Subject: Column and boom manipulator on a rail trolley

We are a steel fabrication shop and build welding equipment to order, one customer at a time. Our customers weld tanks and pressure vessels with submerged arc heads. They keep asking for a column and boom manipulator on a rail trolley, to carry the head to the work. We expect to build about 60 a year.

We need 3 m of lift, 3 m of boom stroke and at least 2.5 m of travel along the track. The boom should come down to 1.2 m above the floor and reach 3.3 m from the column's centre. It carries a 120 kg head, which we fix to a plain steel face, with a seven-core 24 V control lead. Seams are fed by the boom at 120 to 1,200 mm/min. Lift runs at 1 m/min and travel at 2 m/min. Between jobs the column must turn to face any side, then hold against a 250 N push at full reach. The head's height may drift by 10 mm at most over the boom's stroke.

People work near the boom. If any single part of the lift breaks, it must not drop more than 120 mm. Fitters must be able to reach whatever sits at the top.

There is 6.2 m of clear height. With the boom along the track, the machine must stand in a bay 2.2 m wide. Machine and track together may weigh 3.3 tonnes. The supply is a 380 V three-phase 16 A outlet, with 1.55 kW installed. It works indoors, in welding dust.

Each machine should cost us no more than 15,000 euros to build. Our cutting table is 1.5 m wide. We have a long grinder, but no mill that takes four-metre lengths.

Please send us a design.

---

**1. One load case sizes the frame: boom right out, head on**

I estimate the boom at 295 kg and the saddle with its drive at 315 kg. With the 120 kg head, the lift carries 730 kg, or 7.2 kN. At full stroke the head's face is 3.74 m from the column's centre and the boom's middle 1.63 m. The moment is 1.18 kN × 3.74 m + 2.89 kN × 1.63 m = 9.1 kN m.

**2. A trolley that stays on its wheels and fits the bay**

The rails are 1,280 mm apart and the axles 1,300 mm. The centre of mass moves out by (120 × 3.74 + 295 × 1.63) / 2,850 = 0.33 m, while the nearest wheel line is at 0.64 m. A 700 mm gauge would save floor, but its wheels at 0.35 m leave no margin. Four hooks reach under the rail heads in case of a knock.

With the boom pointing over a corner, one wheel carries about 12 kN. The rail is 90 mm outside the bearing, so the 50 mm C45 axle sees 12 kN × 90 mm = 1.08 kN m, or 88 MPa.

One axle is driven. With the boom out over the other one, it still carries about 6.8 kN. At a friction of 0.15 that grips 1.0 kN, against some 0.55 kN of rolling resistance (2 % of the weight).

**3. Slew by hand, hold by friction**

The column turns only between jobs. A geared ring with a motor would add a drive that stands idle, so the price aim decides for a plain bought crossed-roller ring, turned by hand.

A lined caliper pinches the foot flange at 345 mm radius. Tightened to 4.4 kN, it holds 2 × 0.4 × 4.4 kN × 0.345 m = 1.2 kN m, or 325 N at full reach. A swinging dog allows one whole turn and then stops the column, so the supply cable through the ring can't wind up.

**4. Hollow sections sized by sag**

- The boom is 150 × 220 × 8 mm tube with two square rails welded on, together about 71 × 10⁶ mm⁴. It overhangs its front roller by 3.37 m and sags 1.0 mm under the head and 0.7 mm under its own weight. A tube 150 mm high would sag about 4 mm.
- The column is 300 × 350 × 8 mm tube. With its rails it leans 0.57 mrad under 9.1 kN m at 3.5 m height, which is 2.1 mm at the head.

**5. Four-metre guides without a four-metre mill**

Profile rails need long milled seats. Instead, 35 mm square bars are welded across the tube corners. The weldment is stress relieved and straightened, and the running faces are ground in one setting. Grooved rollers run on them, and eccentric pins take out the play.

The worst roller on the boom carries 9.1 / 0.744 + 4.1 / 2 = 14.3 kN, and the worst on the column 9.1 / 0.64 = 14.2 kN. At the 25 mm bearing seat this gives 14.3 kN × 20.6 mm = 295 N m, about 200 MPa. A caught fall more than doubles it, so pins and axles are 42CrMo4.

**6. Chains, with half the load balanced**

A lifting screw would leave 3 m of open thread in welding dust. Two 16B roller chains run over 25-tooth sprockets to a counterweight inside the column.

The weight is about 395 kg. The sprockets then need (730 − 395) × 9.81 × 0.101 m = 332 N m, and the reducer is rated at 1,200 N m. Balancing all 730 kg would bring machine and track to about 3.29 t, with almost nothing left under the limit. A 0.55 kW brake motor through 900:1 gives about 1 m/min. An outboard bearing supports the sprocket shaft, which carries 11 kN from both strands.

**7. Catching the saddle when the chains let go**

The chains lift the saddle through a pawl. Their pull holds it clear of a toothed rack on the column. When they go slack, a spring plunger throws it in, and a switch blocks lowering.

A rack fixed to the column would stop the fall with a blow. This one slides on two hydraulic absorbers of 50 mm stroke. A fall of one 40 mm pitch gives a mean force of 7.2 kN × 90 / 50 = 13 kN; I estimate a peak of 17 kN. The pawl is 42CrMo4 with a hardened tip.

**8. Feeding the seam**

A rack and pinion drives the boom. The inverter runs a 0.37 kW motor from 5 to 50 Hz, and 220:1 with a 60 mm pinion gives 120 to 1,200 mm/min. The rated 120 N m gives 4 kN of thrust at the 30 mm pitch radius. Travel and lift only position the head, so they run at one speed on contactors, which saves two inverters.

**9. Leads and the way up**

The supply enters at the trolley and rises through the open ring. Inside the column, steel ducts keep leads away from the counterweight. One drag chain feeds the saddle and another the boom.

A ladder leads to the lift drive. With the boom along the track, its lower flight stands outside the trolley's side, over two steps that are welded there. Stiles down to the floor would strike the trolley as the column turns, and without the steps the first rung would be 840 mm up. The steps end 105 mm below the ladder, which turns over them. They are on one side only, so the column is first turned to them.

Footholds are at most 289 mm apart, where fixed ladders allow 300 mm, and two treads bridge the 410 mm between the flights. The stiles stand 400 mm apart, as 210 mm would hardly take both feet.

**Made without dedicated tools**

- Plate: laser or plasma cut. The 1,600 × 1,800 mm deck is two halves, butt welded, because of the cutting table.
- Tube, flat and square bar: sawn, drilled and welded.
- Ring seat and foot flange: faced after welding and stress relief. The column is 4.2 m long, so its flange needs a portable facing machine or an outside shop.
- Wheels, rollers, pins, sprockets: turned; treads, grooves and teeth hardened.
- Counterweight: four flame-cut slabs, welded.
- Bought: slewing ring, gear motors, chains, bearings, absorbers, floor rails, cabinet and its devices.

**Putting it together**

1. Weld, stress relieve, machine and paint the frames.
2. Fit ring, hooks, axles and travel drive; roll the trolley onto its track and bolt on the stops.
3. Stand the column on the ring; fit clamp, absorbers and catch rack.
4. Lower the counterweight onto a bar through the column; fit ladder and lift drive.
5. Hook the saddle's near rollers onto their rail, add the far ones singly, and lay on the chains.
6. Feed in the boom, set the eccentrics, fit the boom drive.
7. Add cabinet, drag chains and leads; test limits and catch.

To change a chain, the saddle rests on its lower stop and the weight is wound up by hand onto the same bar. A hand hole reaches its anchors.

**Check against the brief**

- Lift and boom stroke 3 m: missed by up to 12 mm. The buffers allow 3,000 mm each, but the switches trip up to 6 mm before them, so the end stops must move apart.
- Travel 2.5 m: met, 3.0 m.
- Boom down to 1.2 m: met, centre at 1.0 m.
- Reach 3.3 m: met, 3.74 m.
- Head 120 kg: not fully shown, with its weight taken at the end face. The roller pins see about 200 MPa, or 480 MPa in a caught fall, against a yield of 650 MPa if quenched and tempered; pawl, ring and welds must be calculated. A head whose mass hangs further out must be lighter.
- Plain face and seven-core 24 V lead: met. The face is 150 × 220 mm, with a 116 × 62 mm window in its lower half.
- Speeds: met by gearing, travel at 1,400 / 440 × π × 0.2 m = 2.0 m/min; there is no encoder, so feed accuracy is to be tested.
- Facing any side: met, ±180°.
- Hold 250 N: to be tested in dust. It is 325 N if the screw is tightened to 4.4 kN and friction is 0.4, but misses below 0.31, so the flange's painted rim must be left bare.
- Height drift 10 mm: to be tested. Boom and column account for about 4 mm; axles, ring, rollers and track add to it.
- Drop under 120 mm: missed as worded. With slack or broken chains, pitch and stroke add up to 90 mm plus the pawl's reaction time, to be tested. A stripped reducer leaves the chains tight, so the catch stays out. Pawl, pin and cheeks both lift and catch, so they have no second path. Before release the saddle must get a second catch that is tripped by overspeed and shares no part with this pawl, and tests must show that it keeps the drop under 120 mm.
- Access to the top: missed as drawn, and the reach is to be tested. The sprockets are 0.7 m from the ladder, which has no cage, so fitters need separate fall protection. Before release a retractable fall arrester must hang over its top, within the 6.2 m, and its fixing to the column has to be calculated. The model lacks both the fall arrester and the saddle's second catch.
- Height 6.2 m: met, 5.5 m over the ladder.
- Bay 2.2 m: met. The ladder reaches 0.94 m from the centre, so 1.88 m is needed.
- Mass 3.3 t: not shown. The estimate is 2.95 t, or 3.07 t with a head, and the second catch and fall arrester add to it; the masses must be summed piece by piece.
- Supply and 1.55 kW: met, 1,470 W of motors and 60 W of control. These are nameplate ratings, so full-load input is higher. The motors take 4.3 A of the 16 A.
- Indoor dust: to be tested. The bearings are sealed; rails, racks and chains stay open and need wiping.
- 15,000 euros: not costed; quotes and working hours are needed before release. Hand slew, ground bars, single-speed travel and lift, and cut and sawn parts serve it.
- 60 a year: open until grinding and machining hours are worked out.

One further point is open: the boom's drag chain loops 0.47 m above the tube, up to about 2.2 m from the column. Only the outer 1.5 m of the boom enters a narrow shell. Please tell us the bores and depths your customers weld inside.

design.py (build123d, millimetres) builds the pieces and their assembly, and ends with product, the parts list, where each made piece names the folder of its shop programs. Part 1 of 5:

FILE: design.py
"""Column and boom welding manipulator, 3 x 3 m, on a rail trolley: travel, slew, chain lift and rack-driven boom."""

import math
from collections import namedtuple
from functools import cache

from build123d import *


PX, NX, PY, NY, UP, DOWN = (1, 0, 0), (-1, 0, 0), (0, 1, 0), (0, -1, 0), (0, 0, 1), (0, 0, -1)
SIDES = (-1, 1)
CUT = Mode.SUBTRACT
STANDING = (Align.CENTER, Align.CENTER, Align.MIN)

# Metric threads, clearance holes and heads
PITCH = {4: 0.7, 5: 0.8, 6: 1, 8: 1.25, 10: 1.5, 12: 1.75, 16: 2, 20: 1.5, 22: 1, 30: 2}
CLEAR = {4: 4.5, 5: 5.5, 6: 6.6, 8: 9, 10: 11, 12: 13.5, 16: 17.5}
HEX_HEAD = {8: (13, 5.3), 10: (16, 6.4), 12: (18, 7.5), 16: (24, 10)}
SOCKET_HEAD = {4: (7, 3), 5: (8.5, 4), 6: (10, 5), 8: (13, 6), 10: (16, 8), 12: (18, 10), 16: (24, 14)}
SUNK_HEAD = 2.24  # ISO 10642, in thread diameters
SHIM_T = 2  # nominal; the fitter picks the sheet that takes up the weldment's error

# A row of like holes. kind: "plain", "reamed", "tapped" (through) or "blind" (tapped to depth, drilled three pitches deeper)
Holes = namedtuple("Holes", "kind d depth along points sink", defaults=[0])
Shoulder = namedtuple("Shoulder", "d length thread thread_l head head_h")  # ISO 7379 shoulder screws


def grid(xs, ys, *z):
    return [(x, y, *z) for x in xs for y in ys]


def pair(half, middle=0):
    return middle - half, middle + half


def polar(radius, degrees, *z):
    return (radius * math.cos(math.radians(degrees)), radius * math.sin(math.radians(degrees)), *z)


def bolt_circle(d, count, z, start=0):
    return [polar(d / 2, start + 360 * k / count, z) for k in range(count)]


SLEW = -7.5
TRAVEL_RANGE, SLEW_RANGE, LIFT_RANGE, BOOM_RANGE = (-1550, 1450), (-180, 180), (-640, 2360), (-1600, 1400)

# ---------------------------------------------------------------- Track: GB 11264 light rail, 22 kg/m
GAUGE, RAIL_L, RAIL_H, RAIL_HEAD, RAIL_WEB, RAIL_FOOT = 1280, 5000, 94, 51, 11, 94
RAIL_Y = sum(TRAVEL_RANGE) / 2
TRACK_STOP, TRACK_STOP_Z, TRACK_BOLTS = (80, 30, 85), 45, pair(20)  # meets the travel switches, then the buffers

# ---------------------------------------------------------------- Trolley
BODY_W, BODY_L, SKIRT_Z, SKIRT_H, SKIRT_T, DECK_T = 1600, 1800, 106, 260, 12, 15
UNDER_DECK = SKIRT_Z + SKIRT_H
DECK_Z = UNDER_DECK + DECK_T
LUG_X, LUG_T, LUG_H, LUG_REACH, LUG_EYE = 610, 20, 100, 40, 34
LONG_RIB_X, LONG_RIB_T, CROSS_RIB_Y, CENTRE_RIB_X, OUTER_RIB_Y = 550, 15, 245, 245, 480
OUTER_RIB_X = (LONG_RIB_X + LONG_RIB_T / 2, BODY_W / 2 - SKIRT_T)
DECK_HOLE, RIB_GLANDS, SWITCH_GLAND, RIB_CLAMP = 90, pair(22), (66, -70), (330, 125)  # cable ways
HOOK_T, HOOK_BOLTS = 20, grid((-48, -2), [150])  # from the middle of the rail's foot
HOOK_X = (-72, -35, -13, 24)  # back, throat, toe and brow; the wheels' flanges meet the rail first
HOOK_Y = OUTER_RIB_Y + (SKIRT_T + HOOK_T) / 2
TRAVEL_BUFFER, TRAVEL_BUFFER_X, TRAVEL_SWITCH_Z = (30, 25, 18), -50, 52  # across, long and its stud; on the hooks
TRACK_STOP_Y = (TRAVEL_RANGE[1] - TRAVEL_RANGE[0]) / 2 + HOOK_Y + HOOK_T / 2 + TRAVEL_BUFFER[1] + TRACK_STOP[0] / 2
WHEEL_D, WHEEL_W, WHEEL_FLANGE, WHEEL_HUB, AXLE_Y = 200, 105, 236, 70, 650
WHEEL_STEPS = (20, 38, 42)  # hub, flange rim and flange root end here: 5 mm of play to each rail
AXLE_Z = RAIL_H + WHEEL_D / 2
SHAFT_D, SHAFT_PLAY, AXLE_L = 50, 0.05, 1346
KEY_W, KEY_H, KEY_SEAT, KEYWAY_TO = 14, 9, 5.5, 28.8  # DIN 6885 key on a 50 mm shaft
AXLE_KEY_L, AXLE_KEYS = 70, (0, -625, 625)
WASHER_D, WASHER_T = 70, 8
BLOCK_H, BLOCK_BASE, BLOCK_FOOT, BLOCK_BOLTS = 57.2, (206, 60), 21, pair(79.5)  # UCP210 pillow block
INSERT_W, INSERT_SHORT, INSERT_SCREW = 51.6, 19, 22.6  # its UC210 inner ring is longer on the side of the set screw
PAD = (220, 70, 25)
WHEEL_X = LONG_RIB_X + INSERT_SHORT
INLET_AT, INLET_HOLE, INLET_SCREWS = (330, 190), 56, pair(30)  # IEC 60309 inlet, 16 A

# ---------------------------------------------------------------- Slew
SEAT_D, SEAT_BORE, SEAT_T = 490, 360, 20
RING_D, RING_RACE, RING_BORE, RING_H, RING_STEP = 602, 500, 398, 75, 10  # JB/T 2300 slewing bearing 111.25.500, both rings tapped
RING_OUTER_PCD, RING_INNER_PCD, RING_BOLTS = 566, 434, 20
RING_SCREWS = bolt_circle(RING_INNER_PCD, RING_BOLTS, 0, 180 / RING_BOLTS)  # from under the deck
RING_Z = DECK_Z + SEAT_T
FLANGE_D, FLANGE_T = 725, 20
FLANGE_Z = RING_Z + RING_H
FACING, FLANGE_RECESS, PILOT_PLAY = 5, 3, 0.2  # both seats are faced after welding, flat within 0.1, and centre their ring

# Slew clamp: a lined caliper pinches the flange's rim; its strap is stiff round the axis and lets it float up and down
CLAMP_R, CLAMP_T, CLAMP_H = 345, 40, 118  # behind the column
CLAMP_X, CLAMP_MOUTH = (-20, 26, 60), (35, 88)  # nose, throat and back, from the screw; both jaws, from the underside
LINING_D, LINING_T, THRUST_PAD_T, THRUST_POINT, THRUST_FLOOR = 32, 4, 12, 12, 6
CLAMP_Z = FLANGE_Z - FLANGE_RECESS - LINING_T - CLAMP_MOUTH[0]
STRAP_SPAN, STRAP_W, STRAP_T, STRAP_OUT, STRAP_BOLTS = 180, 70, 4, 19, pair(18)
CLAMP_POST = (CLAMP_T, STRAP_W, CLAMP_Z - STRAP_T - SHIM_T - DECK_Z)

# Slew stop, inside the ring: the dog swings aside onto a buffer, so that the stop allows a whole turn
PEG_R, PEG_D, PEG_L, PEG_NOSE, PEG_NOSE_L = 162, 50, 87, 30, 26
DOG_R, DOG_W, DOG_L, DOG_T, DOG_WING, DOG_PLAY = 75, 20, 100, 20, (84, 12), 0.6
DOG_SWING = math.degrees(math.asin((PEG_NOSE + DOG_W) / 2 / (PEG_R - DOG_R)))
DOG_RANGE = pair(DOG_SWING)
DOG_BUFFER, DOG_BUFFER_X, DOG_WASHER = (50, 17, 25), 74, (30, 17, 4)  # ISO 10069 polyurethane springs
DOG_SCREW, PENDANT_SCREW = Shoulder(16, 25, 12, 18, 24, 11), Shoulder(12, 40, 10, 16, 18, 9)

# ---------------------------------------------------------------- Column: x toward the boom, y along it
COL_X, COL_Y, COL_L, COL_WALL, COL_R = 300, 350, 4200, 8, 16  # EN 10210 section, its seam in the middle of the far face
COL_Z = FLANGE_Z + FLANGE_T
CAP_Z = COL_Z + COL_L
CAP_X, CAP_W, CAP_T, PLATE_X = (-165, 370), 490, 20, (-165, 360)
CAP_BOLTS = [(-140, -220), (-140, 220), (40, 220), (335, 220), (335, 170), (-90, -220)]
CAP_WASHER = (30, 17, 3)
CAP_NOTCH = (-40, 36, 50)  # for the crane sling: x, width, depth
PLATE_Z = CAP_Z + 2 * CAP_T
GUSSET_W, GUSSET_H, GUSSET_T, CAP_GUSSET_Y = 75, 110, 15, 115
BAR_STOCK, BAR_GRIND = 35, 0.4  # square guide rail, welded across a corner of the tube and then ground
BAR = BAR_STOCK - BAR_GRIND
BAR_TIP = BAR / math.sqrt(2)


def bar_offset(corner_radius):
    """How far a guide rail's centre lies outside both faces of its tube."""
    return BAR_TIP / 2 - corner_radius * (1 - math.sqrt(0.5))


COL_RAIL_X, COL_RAIL_Y = COL_X / 2 + bar_offset(COL_R), COL_Y / 2 + bar_offset(COL_R)
PORT_D = 70
TOP_PORT, CHAIN_PORT, CABINET_PORT = (80, 4475), (-88, 2775), (-88, 1105)  # x, z
DUCT, DUCT_Z = (95, 80, 2), (590, 4410)  # angles that wall off the leads from the counterweight
RISER_X, RISER_CLAMP_Z = pair(10, CABINET_PORT[0]), 4440  # the lift motor's leads hang from clamps above their duct
CROSSING_X, CROSSING_Z = -20, pair(10, 4510)  # and follow the walls to their port, clear of the chains

# To change a chain, the saddle is set on its stop and the counterweight is wound 25 mm higher by hand, onto a 25 mm bar
PARKING_D, PARKING_Y, PARKING_Z = 26, 35, 3610
HATCH_AT, HATCH_D, HATCH_COVER_D, HATCH_COVER_T, HATCH_PCD = (40, 4480), 90, 140, 3, 116  # at the parked anchors

# Catch rack: it slides on the column and stands on two shock absorbers, so that a fall of one pitch ends at 2.4 g (17 kN)
CATCH_Z, CATCH_PITCH, CATCH_TEETH, CATCH_ROOT, CATCH_TIP, CATCH_T = 710, 40, 48, 30, 45, 25  # teeth
CATCH_L = CATCH_TEETH * CATCH_PITCH
SLIDER, SLIDER_SEATS, SLIDER_SCREWS, SLIDER_PLAY = (90, 110, 8), pair(CATCH_L / 4, CATCH_L / 2), pair(42), 1
SLIDERS_Z = [CATCH_Z + k * CATCH_L + z for k in range(2) for z in SLIDER_SEATS]
SLIDER_SCREW = Shoulder(10, 10, 8, 13, 16, 7)
ABSORBER_D, ABSORBER_L, ABSORBER_STROKE, ABSORBER_BUTTON = 33, 120, 50, (25, 10)  # behind the saddle
ABSORBER_X, ABSORBER_Y, ABSORBER_Z, ABSORBER_SEAT, ABSORBER_POCKET = 23, 46, 1440, (46, 50, 40), (33.5, 20)
RACK_LUG_Z, RACK_LUG_T = ABSORBER_Z + ABSORBER_L + ABSORBER_STROKE + ABSORBER_BUTTON[1], 25
RACK_SPRING_D, RACK_SPRING_WIRE, RACK_SPRING_L = 43, 3.5, RACK_LUG_Z - ABSORBER_Z - ABSORBER_POCKET[1]  # carry the rack's weight

# Ladder: its lower flight stands further out
LADDER_W, STILE_D, STILE_WALL, STILE_BEND = 430, 30, 3, 60
LADDER_X, LOWER_LADDER_X, LADDER_Z, LADDER_TOP, LADDER_HORN = -515, -925, 700, 5480, 135
LADDER_STEP_Z = 1680
RUNG_D, RUNG_WALL, RUNG_Z, RUNG_PITCH, RUNGS = 25, 2.5, 840, 280, 15  # treads take the place of the one between the flights
TREAD, STEP_CHEEK, STEP_CHEEK_Z = (140, LADDER_W - STILE_D, 8), (140, 420, 8), 370  # the trolley's steps stay under the turning ladder
STAYS_Z = (1790, 4440)
COPE = 10  # a coped end reaches to this far from the stile's axis
LADDER_PLATE, LADDER_BOLTS = (480, 130, 12), grid(pair(70), pair(42))
LADDER_FACE = -COL_X / 2 - LADDER_PLATE[2]
LADDER_PLATES_Z = (LADDER_Z - 20, *[z + 20 for z in STAYS_Z])
STILE_PATH = [(LADDER_FACE, LADDER_Z), (LOWER_LADDER_X, LADDER_Z), (LOWER_LADDER_X, LADDER_STEP_Z), (LADDER_X, LADDER_STEP_Z),
              (LADDER_X, LADDER_TOP), (LADDER_X + LADDER_HORN, LADDER_TOP)]

# ---------------------------------------------------------------- Gear motors: IEC B5 brake motors on double worm reducers
Motor = namedtuple("Motor", "d length flange pcd spigot bolt shaft shaft_l")
LARGE_MOTOR, SMALL_MOTOR = Motor(152, 290, 200, 165, 130, 10, 19, 40), Motor(136, 255, 160, 130, 110, 8, 14, 30)
MOTOR_FLANGE_T = 12
# k: size against the 80-135 reducer; reach: output axis to first stage; turn: of the first stage about the worm
Reducer = namedtuple("Reducer", "k journal reach turn bolt motor ratios")
LIFT_GEAR = Reducer(1, 60, 200, 0, 12, LARGE_MOTOR, (30, 30))
TRAVEL_GEAR = Reducer(0.6, 65, 175, 0, 8, SMALL_MOTOR, (40, 11))
BOOM_GEAR = Reducer(0.6, 35, 175, 90, 8, SMALL_MOTOR, (20, 11))
GEAR_CENTRES, GEAR_FIRST_CENTRES, GEAR_H, GEAR_FOOT_T, GEAR_FEET = 135, 80, 220, 20, grid(pair(130), pair(70))

# The travel reducer rides on its axle; a torque arm between two rubber rings keeps it from turning
TORQUE_ARM_L, TORQUE_ARM_T, TORQUE_ARM_HOLE, TORQUE_WASHER, TORQUE_SCREW = 300, 10, 20, (37, 13, 3), PENDANT_SCREW
TORQUE_ARM_Z = AXLE_Z + GEAR_H * TRAVEL_GEAR.k
TORQUE_RING = (40, TORQUE_SCREW.d, (TORQUE_SCREW.length - TORQUE_ARM_T - TORQUE_WASHER[2]) / 2)  # 15 high, drawn squeezed
DRIVE_PAD = (100, 100, UNDER_DECK - TORQUE_ARM_Z - TORQUE_ARM_T - TORQUE_RING[2])

# ---------------------------------------------------------------- Lift: two ISO 606 16B-1 chains
CHAIN_PITCH, CHAIN_ROLLER, CHAIN_PIN, CHAIN_PLATE, CHAIN_Y = 25.4, 15.88, 8.28, 21, 22
SPROCKET_TEETH, SPROCKET_D, SPROCKET_W, SPROCKET_SEAT, SPROCKET_HUB, SPROCKET_L = 25, 215, 16, 8.1, 80, 84
SPROCKET_SEAT_ANGLE, SPROCKET_FLANK = 132, 60  # ISO 606 tooth gap
SPROCKET_R = CHAIN_PITCH / 2 / math.sin(math.pi / SPROCKET_TEETH)
LIFT_X, LIFT_GEAR_Y, LIFT_KEY_L = 190, -160, 160  # both sprockets and their outboard bearing lie behind the reducer
LIFT_Z = PLATE_Z + GEAR_H
OUTBOARD_Y = SPROCKET_L + INSERT_W - INSERT_SHORT
LIFT_SHAFT_END = SPROCKET_L + INSERT_W - 0.6 - LIFT_GEAR_Y
PEDESTAL = (120, 60, GEAR_H - BLOCK_H - SHIM_T - PAD[2], 5)
OUTER_STRAND, INNER_STRAND = LIFT_X + SPROCKET_R, LIFT_X - SPROCKET_R
CHAIN_OPENING = (50, 100)
ANCHOR_THREAD, ANCHOR_NECK, ANCHOR_EYE, END_LINKS = 26, 22, 50, 7
WEIGHT_X, WEIGHT_Y, WEIGHT_T, WEIGHT_BLOCKS, WEIGHT_NOTCH = 253, 303, 200, 4, (90, 75)  # notched for the cables
WEIGHT_Z = COL_Z + 104 + LIFT_RANGE[1]
WEIGHT_TOP = WEIGHT_Z + WEIGHT_BLOCKS * WEIGHT_T
GUIDE_PAD, GUIDE_PAD_SCREWS, SIDE_PAD_X = (80, 60, 10), pair(22), 45
PAD_SHIMS = 2  # nominal; each pad is shimmed to 1.5 mm of play at the tube's narrowest place, and has 5.5 without shims

# ---------------------------------------------------------------- Saddle: u along the boom, v up, w out of its back face toward the boom
SADDLE_W, SADDLE_H, SADDLE_T, SADDLE_R, SADDLE_X, SADDLE_Z = 880, 780, 40, 80, 225, 1680
ROLLER_D, ROLLER_W, ROLLER_APEX, ROLLER_RELIEF, ROLLER_LIP = 125, 50, 50, 3, 45
BEARING_BORE, BEARING_D, BEARING_W, BEARING_SPLIT = 25, 52, 20.6, 34  # 3205
ROLLER_SEAT, PIN_SEAT = BEARING_D - 0.02, BEARING_BORE - 0.01  # the turning outer rings are pressed in (N6), the inner rings slide on (g6)
ROLLER_CAP_D, ROLLER_CAP_T, ROLLER_CAP_PCD, ROLLER_CAP_RECESS = 92, 6, 72, 3
PIN_D, PIN_THROW, PIN_COLLAR, PIN_ABUT, PIN_THREAD, PIN_STUB, PIN_FLATS, NUT_H = 40, 2, 52, 32, 30, 22, 17, 12
PIN_STEPS, PIN_WASHER = (-37, -41.5, -71, -83), (56, 31, 4)  # journal, relief, thread and flats end here
PIN_BOSS, PIN_SOCKET, ROLLER_AXLE_HEAD = 42, 27, (33, 6)  # a column roller's axle is screwed into its pin from behind
PIN_CONE = (PIN_BOSS - PIN_ABUT) / 2  # lets the roller in along the rail's flank
ROLLER_AXLE_L = 2 * BEARING_W + PIN_SOCKET - 1
CLIP_GROOVE, CLIP_GROOVE_W, PIN_NOSE = 23.9, 1.3, 24  # DIN 471 groove on 25 mm
BOOM_V, BOOM_ROLLER_U, COLUMN_ROLLER_V, BOOM_ROLLER_OUT = -38, 372, 320, 33
COLUMN_ROLLER_OUT = round(SADDLE_X - COL_RAIL_X, 2)

# ---------------------------------------------------------------- Boom
BOOM_W, BOOM_H, BOOM_L, BOOM_WALL, BOOM_R, BOOM_Y = 150, 220, 4200, 8, 12, -30  # EN 10210 section
BOOM_RAIL_X, BOOM_RAIL_Z = -BOOM_W / 2 - bar_offset(BOOM_R), BOOM_H / 2 + bar_offset(BOOM_R)
BOOM_X, BOOM_Z = SADDLE_X + SADDLE_T + BOOM_ROLLER_OUT - BOOM_RAIL_X, SADDLE_Z + BOOM_V
END_PLATE_T, END_WINDOW, END_WINDOW_Z = 10, (116, 62), -66
COLUMN_PINS = grid(pair(COL_RAIL_Y + BAR_TIP + ROLLER_APEX), pair(COLUMN_ROLLER_V))
BOOM_PINS = grid(pair(BOOM_ROLLER_U), pair(BOOM_RAIL_Z + BAR_TIP + ROLLER_APEX, BOOM_V))
MODULE, PINION_TEETH, PRESSURE_ANGLE, BACKLASH, FACE_W = 3, 20, 20, 0.3, 30
PINION_R = MODULE * PINION_TEETH / 2
PINION_BORE, PINION_HUB, PINION_HUB_L, PINION_KEYWAY, PINION_W = 25, 46, 24, (8, 15.8), 23  # DIN 6885 key 8 x 7
PINION_AT, PINION_PORT = (SADDLE_W / 2 - GEAR_H * BOOM_GEAR.k, BOOM_V - 55), 80
NIP_GUARD, NIP_GUARDS = (20, 55, 36), grid(pair(55), [-4.5])  # either side of the pinion, 4 mm under the rack
RACK_TEETH, RACK_H, RACK_SCREWS, RACK_SCREW_Z = 330, 30, range(-1500, 1501, 300), 11.5
RACK_L = RACK_TEETH * math.pi * MODULE
RACK_Y = PINION_AT[0] + 11 * math.pi * MODULE - BOOM_Y  # a tooth gap stands over the pinion
RACK_TOP = PINION_AT[1] - BOOM_V + PINION_R + RACK_H - MODULE
BOOM_GEAR_W, ADJUSTER_T, ADJUSTER_BOLTS, ADJUSTER_WASHER = -60, 12, pair(60), (24, 13, 2.5)

# Limit switches, each beside a solid buffer; the end stops strike both
BUFFER, BOOM_STOP, LIFT_STOP, SWITCH_PRESS = (60, 25, 30), (40, 70, 38), (120, 70, 70), 6
STOP_SCREWS, STOP_GRIP, STOP_COUNTERBORE = pair(18), 22, 15
BOOM_BUFFER_U, BOOM_STOP_V, LIFT_BUFFER_V, LIFT_STOP_U, SWITCH_ASIDE = 130, 46, 330, 77, 18
SWITCH_SCREWS, SWITCH_T, SWITCH_L, SWITCH_PLUNGER = grid([-32], pair(12.5)), 16, 72, 8
BOOM_STOPS_Y = [side * (BOOM_BUFFER_U + BOOM_STOP[0] / 2) - end - BOOM_Y for side, end in zip(SIDES, BOOM_RANGE[::-1])]
LIFT_STOPS_Z = [SADDLE_Z + side * (LIFT_BUFFER_V + LIFT_STOP[0] / 2) + end for side, end in zip(SIDES, LIFT_RANGE)]
LEAD_PORT, LEAD_PORT_D = (0, BOOM_V + BOOM_STOP_V - SWITCH_ASIDE), 32
JUNCTION_AT, JUNCTION, JUNCTION_SCREWS = (-360, BOOM_V), (110, 160, 60), [(-42, -90), (42, 90)]
JUNCTION_OUT, JUNCTION_IN = (45, 27, 9, -20, -55, 63), pair(18, -10)  # glands on the side toward the column, and on top
MOTOR_LEAD_V, LEAD_CLAMPS, SWITCH_CLAMP_U, LEAD_CLAMP_SCREW = -212, (0, 180), -35, -17  # leads on the saddle's back

# Fall catch: chain pull holds the pawl against the catch plate, and the plunger throws it into the rack
PAWL_T, PAWL_PIN, YOKE_PIN, PAWL_SLOT = 25, 25, 20, (30, 180)
CHEEK, CHEEK_GAP, CHEEK_PIN_V, CHEEK_PIN_L, CHEEK_SCREWS = (80, 40, 50), 26, 22, 20, (33, 63)
PAWL_X, PAWL_Z = SADDLE_X + SADDLE_T / 2, SADDLE_Z + SADDLE_H / 2 + CHEEK_PIN_V
PAWL_EYE = OUTER_STRAND - PAWL_X
PAWL_TIP, PAWL_SOLE = (-44, -182), 30  # from the pivot
PAWL_SWING = math.degrees(math.asin((PAWL_X - COL_X / 2 - CATCH_ROOT) / math.hypot(*PAWL_TIP)) - math.atan(PAWL_TIP[0] / PAWL_TIP[1]))
PAWL_SLOPE = math.tan(math.radians(PAWL_SWING))  # the sole lands flat on a tooth
SLACK_PRESS = 3  # the pawl holds the slack-chain switch in by this much, and lets it go as it swings
SLACK_V = PAWL_Z - SADDLE_Z + PAWL_TIP[1] - (PAWL_TIP[0] + (SADDLE_T + SWITCH_T + SWITCH_PLUNGER) / 2) * PAWL_SLOPE
YOKE_W, YOKE_T, YOKE_STEM, YOKE_Z = 200, 40, 66, (-24, 26, 68, 128)  # fork tip, fork root, underside and top of the bar
CATCH_PLATE, CATCH_PLATE_V, CATCH_SCREWS, PLUNGER_V = (150, 165, 20), 287.5, grid(pair(52), (-60, 40)), 47.5
PLUNGER_D, PLUNGER_L, SPRING_L, SPRING_D, SPRING_WIRE = 20, 34, 40, 18, 2.2
BUSH_D, BUSH_L, BUSH_FLATS, BUSH_FLATS_L, SPRING_ROOM = 42, 80, 36, 14, 19

# ---------------------------------------------------------------- Drag chains: bridge type, 45 x 90 inside
LINK_PITCH, LINK_H, LINK_W, LINK_FOOT, LINK_SCREWS, BEND_LINKS = 80, 58, 112, 33, pair(28), 8
LOOP_W = LINK_PITCH / math.tan(math.pi / 2 / BEND_LINKS)
Loop = namedtuple("Loop", "name links straight")
LIFT_LOOP, BOOM_LOOP = Loop("lift link", 30, 15), Loop("boom link", 28, 11)
LIFT_LOOP_X, LIFT_LOOP_Z, BOOM_LOOP_Y = -70, 2715, -275
TRAY_W, TRAY_H, TRAY_T, TRAY_Y = 124, 58, 2, (-1820, -120)
TRAY_X = (BOOM_W - TRAY_W) / 2
TRAY_SCREWS = grid([0], (-1760, -1280, -800, -400))
TRAY_END_SCREWS = grid(LINK_SCREWS, [BOOM_LOOP_Y - BOOM_Y - LINK_PITCH / 2])
BOOM_PORT_Y, BOOM_PORT_D, SOCKET_Y, SOCKET_HOLE, SOCKET_SCREWS = -80, 32, -1950, 32, pair(19)  # the head's lead


def loop_end(loop):
    """How far the middle of a loop's last link lies back from its first pin."""
    return (loop.links - 2 * loop.straight - BEND_LINKS + 0.5) * LINK_PITCH


SHELF_TOP = BOOM_Z + BOOM_H / 2 + TRAY_T + LOOP_W
SHELF_Y, SHELF_T, SHELF_W = BOOM_LOOP_Y + loop_end(BOOM_LOOP), 10, 60
ARM_X, ARM_LEG, ARM_T = (-135, 265), 60, 6
ARM_Y = -COL_Y / 2 - LOOP_W
POST_W, POST_T, POST_Z, POST_BOLTS = 60, 12, 1930, (25, 85)

# ---------------------------------------------------------------- Cabinet, on the far side of the column
CABINET, CABINET_WALL, CABINET_AT = (380, 600, 192), 2, (-150, 1350)
CABINET_BOLTS, PANEL_SCREWS = grid((-125, -40), (-160, 230)), grid(pair(150), (-165, 255))
DOOR_DEPTH, DOOR_SWING, HINGE_X, HINGES_Y, HINGE_Z, KNUCKLE, LOCK_X = 18, 130, CABINET[0] / 2 + 7, pair(240), -7, (12, 22), -152
COLUMN_EARTH, DOOR_EARTH, EARTH_BOSS = (-145, -245), (60, -110), 10
PANEL, PANEL_Y, PANEL_Z, PANEL_EARTH = (330, 450, 5), 45, 14, (-80, -168)
DIN_RAILS = [(-45, 190, 230), (-45, 45, 230), (0, -115, 320), (122, -25, 80)]  # x, y and length
DIN_H, DIN_END = 7.5, 8  # EN 60715 top-hat rail, 35 mm, screwed down near its ends
INVERTER_AT, INVERTER, INVERTER_SCREWS = (118, 130), (72, 150, 130), grid([0], pair(82))
DOOR_HOLES = {"lamp": (-30, 200), "reset": (30, 200), "up": (-30, 120), "down": (30, 120), "stop": (0, -30), "isolator": (60, -190)}
PENDANT_HOOK = (130, 115)  # height and depth on the cabinet's side
COIL_HOOK, COIL_SCREW, COIL, COIL_TURNS = (-10, 985), PENDANT_SCREW._replace(length=90), (180, 330), 7  # for the pendant's 7 m lead


# ================================================================ Modelling helpers
def frame(origin=(0, 0, 0), z=UP, x=None):
    return Plane(origin, x_dir=x, z_dir=z).location


def spot(at, *point):
    return tuple((at * Pos(*point)).position)


def way(at, direction=UP):
    return tuple(round(v, 6) for v in (at * Pos(*direction)).position - at.position)


def block(xs, ys, zs, mode=Mode.ADD):
    with Locations((sum(xs) / 2, sum(ys) / 2, sum(zs) / 2)):
        Box(abs(xs[1] - xs[0]), abs(ys[1] - ys[0]), abs(zs[1] - zs[0]), mode=mode)


def rods(d, length, along, *starts, mode=Mode.ADD):
    with Locations(*[frame(start, along) for start in starts or [(0, 0, 0)]]):
        Cylinder(d / 2, length, align=STANDING, mode=mode)


def slab(plane, width, height, radius, amount, both=False, mode=Mode.ADD):
    with BuildSketch(plane) as outline:
        RectangleRounded(width, height, radius)
    extrude(outline.sketch, amount, both=both, mode=mode)


def hexagon(flats, z, height, mode=Mode.ADD):
    with BuildSketch(Plane.XY.offset(z)) as outline:
        RegularPolygon(flats / 2, 6, major_radius=False)
    extrude(outline.sketch, height, mode=mode)


def turned(profile, mode=Mode.ADD):
    """Revolves (radius, z) points about Z."""
    with BuildSketch(Plane.XZ) as half:
        Polygon(*profile, align=None)
    revolve(half.sketch, Axis.Z, mode=mode)


def drill(*rows):
    for row in rows:
        rods(row.d, row.depth, row.along, *row.points, mode=CUT)
        with Locations(*[frame(point, row.along) for point in row.points]):
            if row.sink:
                Cone(row.sink / 2, 0, row.sink / 2, align=STANDING, mode=CUT)
            if row.kind == "blind":
                core, deep = (row.d - PITCH[row.d]) / 2, row.depth + 3 * PITCH[row.d]
                Cylinder(core, deep, align=STANDING, mode=CUT)
                with Locations((0, 0, deep)):
                    Cone(core, 0, 0.6 * core, align=STANDING, mode=CUT)


def through(kind, d, thickness, points, sink=0):
    """Holes down through a plate that lies on z = 0."""
    return Holes(kind, d, thickness, DOWN, [(x, y, thickness) for x, y, *_ in points], sink)


def shifted(points, dx=0, dy=0, k=1):
    return [(k * x + dx, k * y + dy) for x, y in points]


def flat_bar(size, *rows):
    with BuildPart() as bar:
        Box(*size, align=STANDING)
        drill(*rows)
    return bar.part


# ================================================================ Track
@cache
def make_floor_rail():
    with BuildPart() as rail:
        with BuildSketch(Plane.XZ) as section:
            Polygon((0, 0), (RAIL_FOOT / 2, 0), (RAIL_FOOT / 2, 7), (RAIL_WEB / 2, 17), (RAIL_WEB / 2, 63), (RAIL_HEAD / 2, 68),
                    (RAIL_HEAD / 2, RAIL_H), (0, RAIL_H), align=None)
            mirror(about=Plane.YZ)
            fillet([v for v in section.vertices().group_by(Axis.Y)[-1] if abs(v.X) > 1], 8)
        extrude(amount=RAIL_L / 2, both=True)
        bolts = [(RAIL_WEB / 2, end + y, TRACK_STOP_Z) for end in pair(TRACK_STOP_Y) for y in TRACK_BOLTS]
        drill(Holes("plain", CLEAR[12], RAIL_WEB, NX, bolts))
    return rail.part


TRACK_STOP_HOLES = [Holes("blind", 12, 32, DOWN, grid(TRACK_BOLTS, [0], TRACK_STOP[2]))]


@cache
def make_track_stop():
    return flat_bar(TRACK_STOP, *TRACK_STOP_HOLES)


# ================================================================ Trolley
DOG_SCREWS = [(0, DOG_R), *grid(pair(DOG_BUFFER_X), [DOG_R - DOG_WING[1] - DOG_BUFFER[0] / 2])]
FRONT_DECK_HOLES = [through("plain", CLEAR[16], DECK_T, RING_SCREWS[:RING_BOLTS // 2])]
REAR_DECK_HOLES = [*FRONT_DECK_HOLES, through("tapped", DOG_SCREW.thread, DECK_T, DOG_SCREWS)]


def deck_half(*rows):
    # Two halves, butt welded and ground flush, as the whole deck is wider than the cutting table
    with BuildPart() as deck:
        block(pair(BODY_W / 2), (0, BODY_L / 2), (0, DECK_T))
        rods(DECK_HOLE, DECK_T, UP, mode=CUT)
        drill(*rows)
    return deck.part


@cache
def make_front_deck():
    return deck_half(*FRONT_DECK_HOLES)


@cache
def make_rear_deck():
    return deck_half(*REAR_DECK_HOLES)


@cache
def make_side_skirt():
    return flat_bar((BODY_L - 2 * SKIRT_T, SKIRT_H, SKIRT_T))


@cache
def make_front_skirt():
    return flat_bar((BODY_W, SKIRT_H, SKIRT_T))


INLET_ON_SKIRT = (-INLET_AT[0], INLET_AT[1] - SKIRT_H / 2)
TROLLEY_EARTH = (INLET_ON_SKIRT[0] - 90, INLET_ON_SKIRT[1])
REAR_SKIRT_HOLES = [through("tapped", 5, SKIRT_T, shifted(grid(INLET_SCREWS, INLET_SCREWS), *INLET_ON_SKIRT)),
                    through("tapped", 5, SKIRT_T, [TROLLEY_EARTH])]


@cache
def make_rear_skirt():
    return flat_bar((BODY_W, SKIRT_H, SKIRT_T), through("plain", INLET_HOLE, SKIRT_T, [INLET_ON_SKIRT]), *REAR_SKIRT_HOLES)


LONG_RIB_HOLES = [through("tapped", 5, LONG_RIB_T, grid(pair(RIB_CLAMP[0] - LEAD_CLAMP_SCREW), [RIB_CLAMP[1] - SKIRT_Z - SKIRT_H / 2]))]


@cache
def make_long_rib():
    with BuildPart() as rib:
        with BuildSketch():
            Rectangle(BODY_L - 2 * SKIRT_T, SKIRT_H)
            with Locations(*grid(pair(AXLE_Y), [-SKIRT_H / 2])):  # the bearing pads sit in these notches
                Rectangle(PAD[0] + 1, 2 * (AXLE_Z + BLOCK_H + PAD[2] - SKIRT_Z), mode=CUT)
        extrude(amount=LONG_RIB_T)
        drill(*LONG_RIB_HOLES)
    return rib.part


CROSS_RIB_HOLES = [through("tapped", 20, SKIRT_T, grid(RIB_GLANDS, [0])), through("tapped", 20, SKIRT_T, [SWITCH_GLAND])]


@cache
def make_cross_rib():
    return flat_bar((2 * LONG_RIB_X - LONG_RIB_T, SKIRT_H, SKIRT_T), *CROSS_RIB_HOLES)


@cache
def make_centre_rib():
    return flat_bar((2 * CROSS_RIB_Y - SKIRT_T, SKIRT_H, SKIRT_T))


OUTER_RIB_HOLES = [through("tapped", 12, SKIRT_T, shifted(HOOK_BOLTS, (GAUGE - sum(OUTER_RIB_X)) / 2, -SKIRT_Z - SKIRT_H / 2))]


@cache
def make_outer_rib():
    return flat_bar((OUTER_RIB_X[1] - OUTER_RIB_X[0], SKIRT_H, SKIRT_T), *OUTER_RIB_HOLES)


BEARING_PAD_HOLES = [through("tapped", 16, PAD[2], grid(BLOCK_BOLTS, [0]))]


@cache
def make_bearing_pad():
    return flat_bar(PAD, *BEARING_PAD_HOLES)


DRIVE_PAD_HOLES = [through("tapped", TORQUE_SCREW.thread, DRIVE_PAD[2], [(0, 0)])]


@cache
def make_drive_pad():
    return flat_bar(DRIVE_PAD, *DRIVE_PAD_HOLES)


TORQUE_ARM_HOLES = [through("tapped", 8, TORQUE_ARM_T, shifted(GEAR_FEET, k=TRAVEL_GEAR.k))]


@cache
def make_torque_arm():
    end = -TORQUE_ARM_L - 28
    with BuildPart() as arm:
        with BuildSketch() as outline:
            Polygon((95, -60), (95, 60), (-95, 60), (end, 24), (end, -24), (-95, -60), align=None)
            fillet(outline.vertices(), 12)
            with Locations((-TORQUE_ARM_L, 0)):
                Circle(TORQUE_ARM_HOLE / 2, mode=CUT)
        extrude(amount=TORQUE_ARM_T)
        drill(*TORQUE_ARM_HOLES)
    return arm.part


RING_SEAT_HOLES = [through("plain", CLEAR[16], SEAT_T, RING_SCREWS)]
SEAT_TOOLING = through("plain", CLEAR[6], SEAT_T + FACING, bolt_circle(SEAT_BORE + 16, 4, 0, 45))  # hold it on the mill


@cache
def make_ring_seat():
    bore, spigot = SEAT_BORE / 2, (RING_BORE - PILOT_PLAY) / 2
    with BuildPart() as seat:
        turned([(bore, 0), (SEAT_D / 2, 0), (SEAT_D / 2, SEAT_T), (spigot, SEAT_T), (spigot, SEAT_T + FACING), (bore, SEAT_T + FACING)])
        drill(SEAT_TOOLING, *RING_SEAT_HOLES)
    return seat.part


@cache
def make_lifting_lug():
    with BuildPart() as lug:
        with BuildSketch() as outline:
            Polygon((0, 0), (0, -LUG_H), (LUG_REACH + 35, 25 - LUG_H), (LUG_REACH + 35, 0), align=None)
            fillet(outline.vertices().group_by(Axis.X)[-1], 35)
            with Locations((LUG_REACH - 3, -LUG_REACH)):
                Circle(LUG_EYE / 2, mode=CUT)
        extrude(amount=LUG_T)
    return lug.part


RAIL_HOOK_HOLES = [through("plain", CLEAR[12], HOOK_T, HOOK_BOLTS), through("tapped", 8, HOOK_T, [(TRAVEL_BUFFER_X, TRACK_STOP_Z)]),
                   Holes("blind", 4, 11, PX, [(HOOK_X[0], TRAVEL_SWITCH_Z + z, HOOK_T / 2) for _, z in SWITCH_SCREWS])]


@cache
def make_rail_hook():
    # Reaches under the rail's head against tipping
    back, throat, toe, brow = HOOK_X
    with BuildPart() as hook:
        with BuildSketch() as outline:
            Polygon((back, 28), (toe, 28), (toe, 60), (throat, 63), (throat, 110), (brow, 110), (brow, 185), (back, 185), align=None)
            fillet(outline.vertices(), 6)
        extrude(amount=HOOK_T)
        drill(*RAIL_HOOK_HOLES)
    return hook.part


@cache
def make_travel_buffer():
    d, length, stud = TRAVEL_BUFFER
    with BuildPart() as buffer:
        rods(d, length, UP)
        fillet(buffer.edges().sort_by(Axis.Z)[-1], 3)
        shank(8, stud)
    return buffer.part


def keyed_bore(length, bore=SHAFT_D, width=KEY_W, to=KEYWAY_TO):
    """A bore along Z with lead-ins, and its keyway toward +X."""
    r = bore / 2
    turned([(0, 0), (r + 1, 0), (r, 1), (r, length - 1), (r + 1, length), (0, length)], CUT)
    block((0, to), pair(width / 2), (0, length), CUT)


WHEEL_HUB_SIDE = [(WHEEL_HUB / 2 - 1, 0), (WHEEL_HUB / 2, 1), (WHEEL_HUB / 2, WHEEL_STEPS[0]), (WHEEL_FLANGE / 2 - 2, WHEEL_STEPS[0]),
                  (WHEEL_FLANGE / 2, WHEEL_STEPS[0] + 2)]
WHEEL_TREAD_SIDE = [(WHEEL_D / 2 - 2, WHEEL_W), (WHEEL_D / 2, WHEEL_W - 2), (WHEEL_D / 2, WHEEL_STEPS[2]),
                    (WHEEL_FLANGE / 2, WHEEL_STEPS[1])]


@cache
def make_wheel():
    with BuildPart() as wheel:
        turned([(0, 0), *WHEEL_HUB_SIDE, *WHEEL_TREAD_SIDE[::-1], (0, WHEEL_W)])
        keyed_bore(WHEEL_W)
    return wheel.part


def key_seat(plane, length, width=KEY_W):
    """A seat for a round-ended key, open above the plane of its floor."""
    with BuildSketch(plane) as seat:
        SlotOverall(length, width)
    extrude(seat.sketch, width, mode=CUT)


AXLE_HOLES = [Holes("blind", 16, 32, (-side, 0, 0), [(side * AXLE_L / 2, 0, 0)]) for side in SIDES]


@cache
def make_axle():
    with BuildPart() as axle:
        rods(SHAFT_D - SHAFT_PLAY, AXLE_L, PX, (-AXLE_L / 2, 0, 0))
        for x in AXLE_KEYS:
            key_seat(Plane((x, 0, SHAFT_D / 2 - KEY_SEAT)), AXLE_KEY_L)
        drill(*AXLE_HOLES)
    return axle.part


@cache
def make_end_washer():
    with BuildPart() as washer:
        rods(WASHER_D, WASHER_T, UP)
        rods(CLEAR[16], WASHER_T, UP, mode=CUT)
    return washer.part


# ================================================================ Slew
RING_INNER_HOLES = [Holes("blind", 16, 32, UP, RING_SCREWS)]


@cache
def make_ring_inner():
    with BuildPart() as ring:
        top, race = RING_H - RING_STEP, RING_RACE / 2 - 1
        turned([(RING_BORE / 2, 1), (RING_BORE / 2 + 1, 0), (race, 0), (race, top), (RING_BORE / 2, top)])
        with Locations((0, 0, RING_H / 2)):  # the row of crossed rollers
            Torus(RING_RACE / 2, 12.5)
        drill(*RING_INNER_HOLES)
    return ring.part


RING_OUTER_HOLES = [Holes("blind", 16, 32, DOWN, bolt_circle(RING_OUTER_PCD, RING_BOLTS, RING_H))]


@cache
def make_ring_outer():
    with BuildPart() as ring:
        r, race = RING_D / 2, RING_RACE / 2 + 1
        turned([(race, RING_STEP), (r - 2, RING_STEP), (r, RING_STEP + 2), (r, RING_H - 1), (r - 1, RING_H), (race, RING_H)])
        with Locations((0, 0, RING_H / 2)):
            Torus(RING_RACE / 2, 12.7, mode=CUT)
        drill(*RING_OUTER_HOLES)
        for angle in (-75, 105):  # grease nipples
            rods(11, 8, polar(1, angle, 0), polar(r - 2, angle, RING_H / 2))
            rods(6.5, 16, polar(1, angle, 0), polar(r - 2, angle, RING_H / 2))
    return ring.part


CLAMP_BLOCK_HOLES = [Holes("tapped", 16, CLAMP_H - CLAMP_MOUTH[1], NY, [(0, CLAMP_H, CLAMP_T / 2)]),
                     Holes("blind", 12, 22, PY, [(STRAP_OUT + x, 0, CLAMP_T / 2) for x in STRAP_BOLTS])]
CLAMP_THROAT_R = 9
CLAMP_OUTLINE = [(CLAMP_X[0], 0), (CLAMP_X[2], 0), (CLAMP_X[2], CLAMP_H - 20), (CLAMP_X[2] - 20, CLAMP_H), (CLAMP_X[0], CLAMP_H)]


@cache
def make_clamp_block():
    nose, throat = CLAMP_X[:2]
    with BuildPart() as clamp:
        with BuildSketch():
            Polygon(*CLAMP_OUTLINE, align=None)
            with Locations((nose, sum(CLAMP_MOUTH) / 2)):
                RectangleRounded(2 * (throat - nose), CLAMP_MOUTH[1] - CLAMP_MOUTH[0], CLAMP_THROAT_R, mode=CUT)
        extrude(amount=CLAMP_T)
        drill(*CLAMP_BLOCK_HOLES)
    return clamp.part


@cache
def make_clamp_screw():
    # DIN 6304 tommy screw, standing on its thrust point, which is necked for the pad's snap ring
    r = THRUST_POINT / 2
    with BuildPart() as screw:
        turned([(0, 0), (r - 1, 0), (r, 1), (r, 3), (r - 0.6, 3), (r - 0.6, 8), (8, 10), (8, 55), (10, 55), (10, 75), (0, 75)])
        rods(12, 120, PY, (0, -60, 65))
    return screw.part


@cache
def make_thrust_pad():
    # DIN 6311; its snap ring is drawn as a lip
    r, bore, ring = LINING_D / 2, THRUST_POINT / 2 + 0.1, THRUST_FLOOR + 3.05
    with BuildPart() as pad:
        turned([(0, 0), (r, 0), (r, 4), (11, 7), (11, THRUST_PAD_T), (bore, THRUST_PAD_T), (bore - 0.5, ring), (bore, ring),
                (bore, THRUST_FLOOR), (0, THRUST_FLOOR)])
    return pad.part


@cache
def make_clamp_lining():
    with BuildPart() as lining:
        rods(LINING_D, LINING_T, UP)
    return lining.part


@cache
def make_clamp_strap():
    return flat_bar((STRAP_SPAN + CLAMP_T, STRAP_W, STRAP_T), through("plain", CLEAR[12], STRAP_T, grid(pair(STRAP_SPAN / 2), STRAP_BOLTS)))


CLAMP_POST_HOLES = [Holes("blind", 12, 23, DOWN, grid([0], STRAP_BOLTS, CLAMP_POST[2]))]


@cache
def make_clamp_post():
    return flat_bar(CLAMP_POST, *CLAMP_POST_HOLES)


@cache
def make_clamp_shim():
    return flat_bar((*CLAMP_POST[:2], SHIM_T), through("plain", CLEAR[12], SHIM_T, grid([0], STRAP_BOLTS)))


@cache
def make_stop_dog():
    reach, edge = DOG_WING
    wing = [tuple(Vector(p).rotate(Axis.Z, DOG_SWING))[:2] for p in ((26, -edge), (reach, -edge), (reach, 0), (34, 22))]
    half = [(14, -22), *wing, (DOG_W / 2, 50), (DOG_W / 2, DOG_L)]
    with BuildPart() as dog:
        with BuildSketch() as outline:
            Polygon(*half, *[(-x, y) for x, y in half[::-1]], align=None)
            fillet(outline.vertices(), 4)
            Circle((DOG_SCREW.d + DOG_PLAY) / 2, mode=CUT)
        extrude(amount=DOG_T)
    return dog.part


PEG_SHOULDER = PEG_L - PEG_NOSE_L
PEG_PROFILE = [(PEG_NOSE / 2 - 1, PEG_L), (PEG_NOSE / 2, PEG_L - 1), (PEG_NOSE / 2, PEG_SHOULDER + 1),
               (PEG_NOSE / 2 + 1, PEG_SHOULDER), (PEG_D / 2, PEG_SHOULDER)]


@cache
def make_stop_peg():
    with BuildPart() as peg:
        turned([(0, 0), (0, PEG_L), *PEG_PROFILE, (PEG_D / 2, 0)])
    return peg.part


# ================================================================ Column
FOOT_FLANGE_HOLES = [through("plain", CLEAR[16], FLANGE_T, bolt_circle(RING_OUTER_PCD, RING_BOLTS, 0))]
FLANGE_TOOLING = Holes("plain", CLEAR[6], FLANGE_T + FACING, DOWN,
                       [(x, y, FLANGE_T) for x, y in ((100, 120), (100, -120), (-100, -120))])  # hold it on the mill


@cache
def make_foot_flange():
    r, recess, middle = FLANGE_D / 2, (RING_D + PILOT_PLAY) / 2, SEAT_D / 2
    with BuildPart() as flange:
        turned([(0, -FACING), (middle, -FACING), (middle, 0), (recess, 0), (recess, -FLANGE_RECESS), (r, -FLANGE_RECESS),
                (r, FLANGE_T), (0, FLANGE_T)])
        slab(Plane((-45, 55, -FACING)), 180, 210, 25, FLANGE_T + FACING, mode=CUT)  # cable way
        drill(FLANGE_TOOLING, *FOOT_FLANGE_HOLES)
    return flange.part


def box_tube(plane, width, height, wall, radius, length):
    with BuildSketch(plane) as section:
        RectangleRounded(width, height, radius)
        RectangleRounded(width - 2 * wall, height - 2 * wall, radius - wall, mode=CUT)
    extrude(section.sketch, length)


RISER_SEATS = [frame((x, COL_Y / 2 - COL_WALL, RISER_CLAMP_Z - COL_Z), PY, (0, 0, -side)) for side, x in zip(SIDES, RISER_X)]
CROSSING_SEATS = [frame((CROSSING_X, COL_WALL - COL_Y / 2, z - COL_Z), NY, (-side, 0, 0)) for side, z in zip(SIDES, CROSSING_Z)]
HATCH_SEAT = frame((HATCH_AT[0], COL_Y / 2, HATCH_AT[1] - COL_Z), PY, PX)
HATCH_SCREWS = bolt_circle(HATCH_PCD, 4, 0, 45)

COLUMN_TUBE_HOLES = [
    Holes("tapped", 5, COL_WALL, NY, [spot(seat, 0, LEAD_CLAMP_SCREW, COL_WALL) for seat in RISER_SEATS]),
    Holes("tapped", 8, COL_WALL, PX, [(-COL_X / 2, y, z + up - COL_Z) for z in LADDER_PLATES_Z for y, up in LADDER_BOLTS]),
    Holes("tapped", 8, COL_WALL, NY, [(CABINET_AT[0] - x, COL_Y / 2, CABINET_AT[1] + up - COL_Z) for x, up in CABINET_BOLTS]),
    Holes("plain", PORT_D, COL_WALL, PY, [(x, -COL_Y / 2, z - COL_Z) for x, z in (TOP_PORT, CHAIN_PORT)]),
    Holes("plain", PORT_D, COL_WALL, NY, [(CABINET_PORT[0], COL_Y / 2, CABINET_PORT[1] - COL_Z)]),
    Holes("tapped", 6, COL_WALL, PY, [(LIFT_LOOP_X + x, -COL_Y / 2, LIFT_LOOP_Z - LINK_PITCH / 2 - COL_Z) for x in LINK_SCREWS]),
    Holes("tapped", 5, COL_WALL, NY, [(CABINET_AT[0] - COLUMN_EARTH[0], COL_Y / 2, CABINET_AT[1] + COLUMN_EARTH[1] - COL_Z)]),
    Holes("tapped", SLIDER_SCREW.thread, COL_WALL, NX,
          [(COL_X / 2, y, z - ABSORBER_STROKE / 2 - COL_Z) for z in SLIDERS_Z for y in SLIDER_SCREWS]),
    Holes("tapped", 6, COL_WALL, NY, [spot(HATCH_SEAT, *p) for p in HATCH_SCREWS]),
    Holes("tapped", COIL_SCREW.thread, COL_WALL, NY, [(COIL_HOOK[0], COL_Y / 2, COIL_HOOK[1] - COL_Z)]),
    Holes("tapped", 5, COL_WALL, PY, [spot(seat, 0, LEAD_CLAMP_SCREW, COL_WALL) for seat in CROSSING_SEATS]),
    Holes("plain", HATCH_D, COL_WALL, NY, [spot(HATCH_SEAT, 0, 0, 0)]),
    *[Holes("plain", PARKING_D, COL_WALL, (-side, 0, 0), [(side * COL_X / 2, PARKING_Y, PARKING_Z - COL_Z)]) for side in SIDES],
]


@cache
def make_column_tube():
    with BuildPart() as tube:
        box_tube(Plane.XY, COL_X, COL_Y, COL_WALL, COL_R, COL_L)
        drill(*COLUMN_TUBE_HOLES)
    return tube.part


@cache
def make_guide_rail():
    # A jig holds each pair by its running faces while it is welded on, and the weldment is stress relieved and straightened.
    # Those faces, +X and +Y, are then ground in one setting, as no mill here takes 4.2 m
    return flat_bar((BAR, BAR, COL_L))


@cache
def make_cable_duct():
    width, depth, wall = DUCT
    with BuildPart() as duct:
        with BuildSketch():
            Polygon((0, 0), (width, 0), (width, wall), (wall, wall), (wall, depth), (0, depth), align=None)
        extrude(amount=DUCT_Z[1] - DUCT_Z[0])
    return duct.part


@cache
def make_hatch_cover():
    with BuildPart() as cover:
        rods(HATCH_COVER_D, HATCH_COVER_T, UP)
        drill(through("plain", CLEAR[6], HATCH_COVER_T, HATCH_SCREWS))
    return cover.part


@cache
def make_gusset():
    with BuildPart() as gusset:
        with BuildSketch():
            Polygon((10, 0), (GUSSET_W, 0), (GUSSET_W, 15), (15, GUSSET_H), (0, GUSSET_H), (0, 10), align=None)
        extrude(amount=GUSSET_T)
    return gusset.part


@cache
def make_catch_rack():
    tooth = [(CATCH_ROOT, 0), (CATCH_ROOT, 14), (CATCH_TIP, 30), (CATCH_TIP, CATCH_PITCH)]
    with BuildPart() as rack:
        with BuildSketch():
            Polygon((0, 0), *[p for k in range(CATCH_TEETH) for p in shifted(tooth, dy=k * CATCH_PITCH)], (0, CATCH_L), align=None)
            with Locations(*grid([0], SLIDER_SEATS)):
                Rectangle(2 * (SLIDER[2] + SLIDER_PLAY), SLIDER[0] + 1, mode=CUT)
        extrude(amount=CATCH_T)
    return rack.part


@cache
def make_rack_slider():
    with BuildPart() as slider:
        slab(Plane.XY, *SLIDER[:2], 10, SLIDER[2])
        with BuildSketch():
            with Locations(*grid([0], SLIDER_SCREWS)):
                SlotCenterToCenter(ABSORBER_STROKE, SLIDER_SCREW.d + 0.4)
        extrude(amount=SLIDER[2], mode=CUT)
    return slider.part


@cache
def make_rack_lug():
    # Its corner is cut back to let the pawl in
    end = ABSORBER_Y + 23 - CATCH_T / 2
    with BuildPart() as lug:
        with BuildSketch():
            Polygon((2, 0), (CATCH_ROOT - 2, 0), (CATCH_TIP, 14), (CATCH_TIP, end), (2, end), align=None)
        extrude(amount=RACK_LUG_T)
    return lug.part


@cache
def make_absorber_seat():
    return flat_bar(ABSORBER_SEAT, Holes("plain", *ABSORBER_POCKET, DOWN, [(0, 0, ABSORBER_SEAT[2])]))


ABSORBER_ROD, ABSORBER_PISTON, ABSORBER_GLAND = 10, (20, 12), 25


@cache
def make_shock_absorber():
    with BuildPart() as tube:
        rods(ABSORBER_D, ABSORBER_L, UP)
        chamfer(tube.edges().filter_by(GeomType.CIRCLE), 1)
        rods(ABSORBER_ROD + 0.1, ABSORBER_GLAND, DOWN, (0, 0, ABSORBER_L), mode=CUT)
        rods(ABSORBER_PISTON[0] + 0.1, ABSORBER_PISTON[1] + ABSORBER_STROKE, DOWN, (0, 0, ABSORBER_L - ABSORBER_GLAND), mode=CUT)
    return tube.part


@cache
def make_absorber_rod():
    gland = (0, 0, ABSORBER_L - ABSORBER_GLAND)
    with BuildPart() as rod:
        rods(*ABSORBER_PISTON, DOWN, gland)
        rods(ABSORBER_ROD, ABSORBER_GLAND + ABSORBER_STROKE, UP, gland)
        rods(*ABSORBER_BUTTON, UP, (0, 0, ABSORBER_L + ABSORBER_STROKE))
    return rod.part


@cache
def make_rack_spring():
    return ring_of(RACK_SPRING_D, RACK_SPRING_D - 2 * RACK_SPRING_WIRE, RACK_SPRING_L)


def top_plate(xs, strands):
    """A plate on the column's top, with its chain openings and the notch for a sling."""
    block(xs, pair(CAP_W / 2), (0, CAP_T))
    for x in strands:
        slab(Plane((x, 0, 0)), *CHAIN_OPENING, 6, CAP_T, mode=CUT)
    x, width, depth = CAP_NOTCH
    slab(Plane((x, CAP_W / 2, 0)), width, 2 * depth, width / 2 - 2, CAP_T, mode=CUT)


COLUMN_CAP_HOLES = [through("tapped", 16, CAP_T, CAP_BOLTS)]


@cache
def make_column_cap():
    with BuildPart() as cap:
        top_plate(CAP_X, [OUTER_STRAND])
        slab(Plane.XY, COL_X - 2 * COL_WALL + 2, COL_Y - 2 * COL_WALL + 2, 10, CAP_T, mode=CUT)  # lets the counterweight in
        drill(*COLUMN_CAP_HOLES)
    return cap.part


DRIVE_PLATE_HOLES = [through("tapped", 12, CAP_T, shifted(GEAR_FEET, LIFT_X, LIFT_GEAR_Y)), through("plain", CLEAR[16], CAP_T, CAP_BOLTS)]


@cache
def make_drive_plate():
    with BuildPart() as plate:
        top_plate(PLATE_X, [OUTER_STRAND, INNER_STRAND])
        drill(*DRIVE_PLATE_HOLES)
    return plate.part


@cache
def make_pedestal():
    width, depth, height, wall = PEDESTAL
    with BuildPart() as pedestal:
        box_tube(Plane.XY, width, depth, wall, 2 * wall, height)
        drill(*PEDESTAL_HOLES)
    return pedestal.part


PEDESTAL_HOLES = [Holes("plain", 5, PEDESTAL[3], NY, [(0, PEDESTAL[1] / 2, 25)])]  # vent for welding
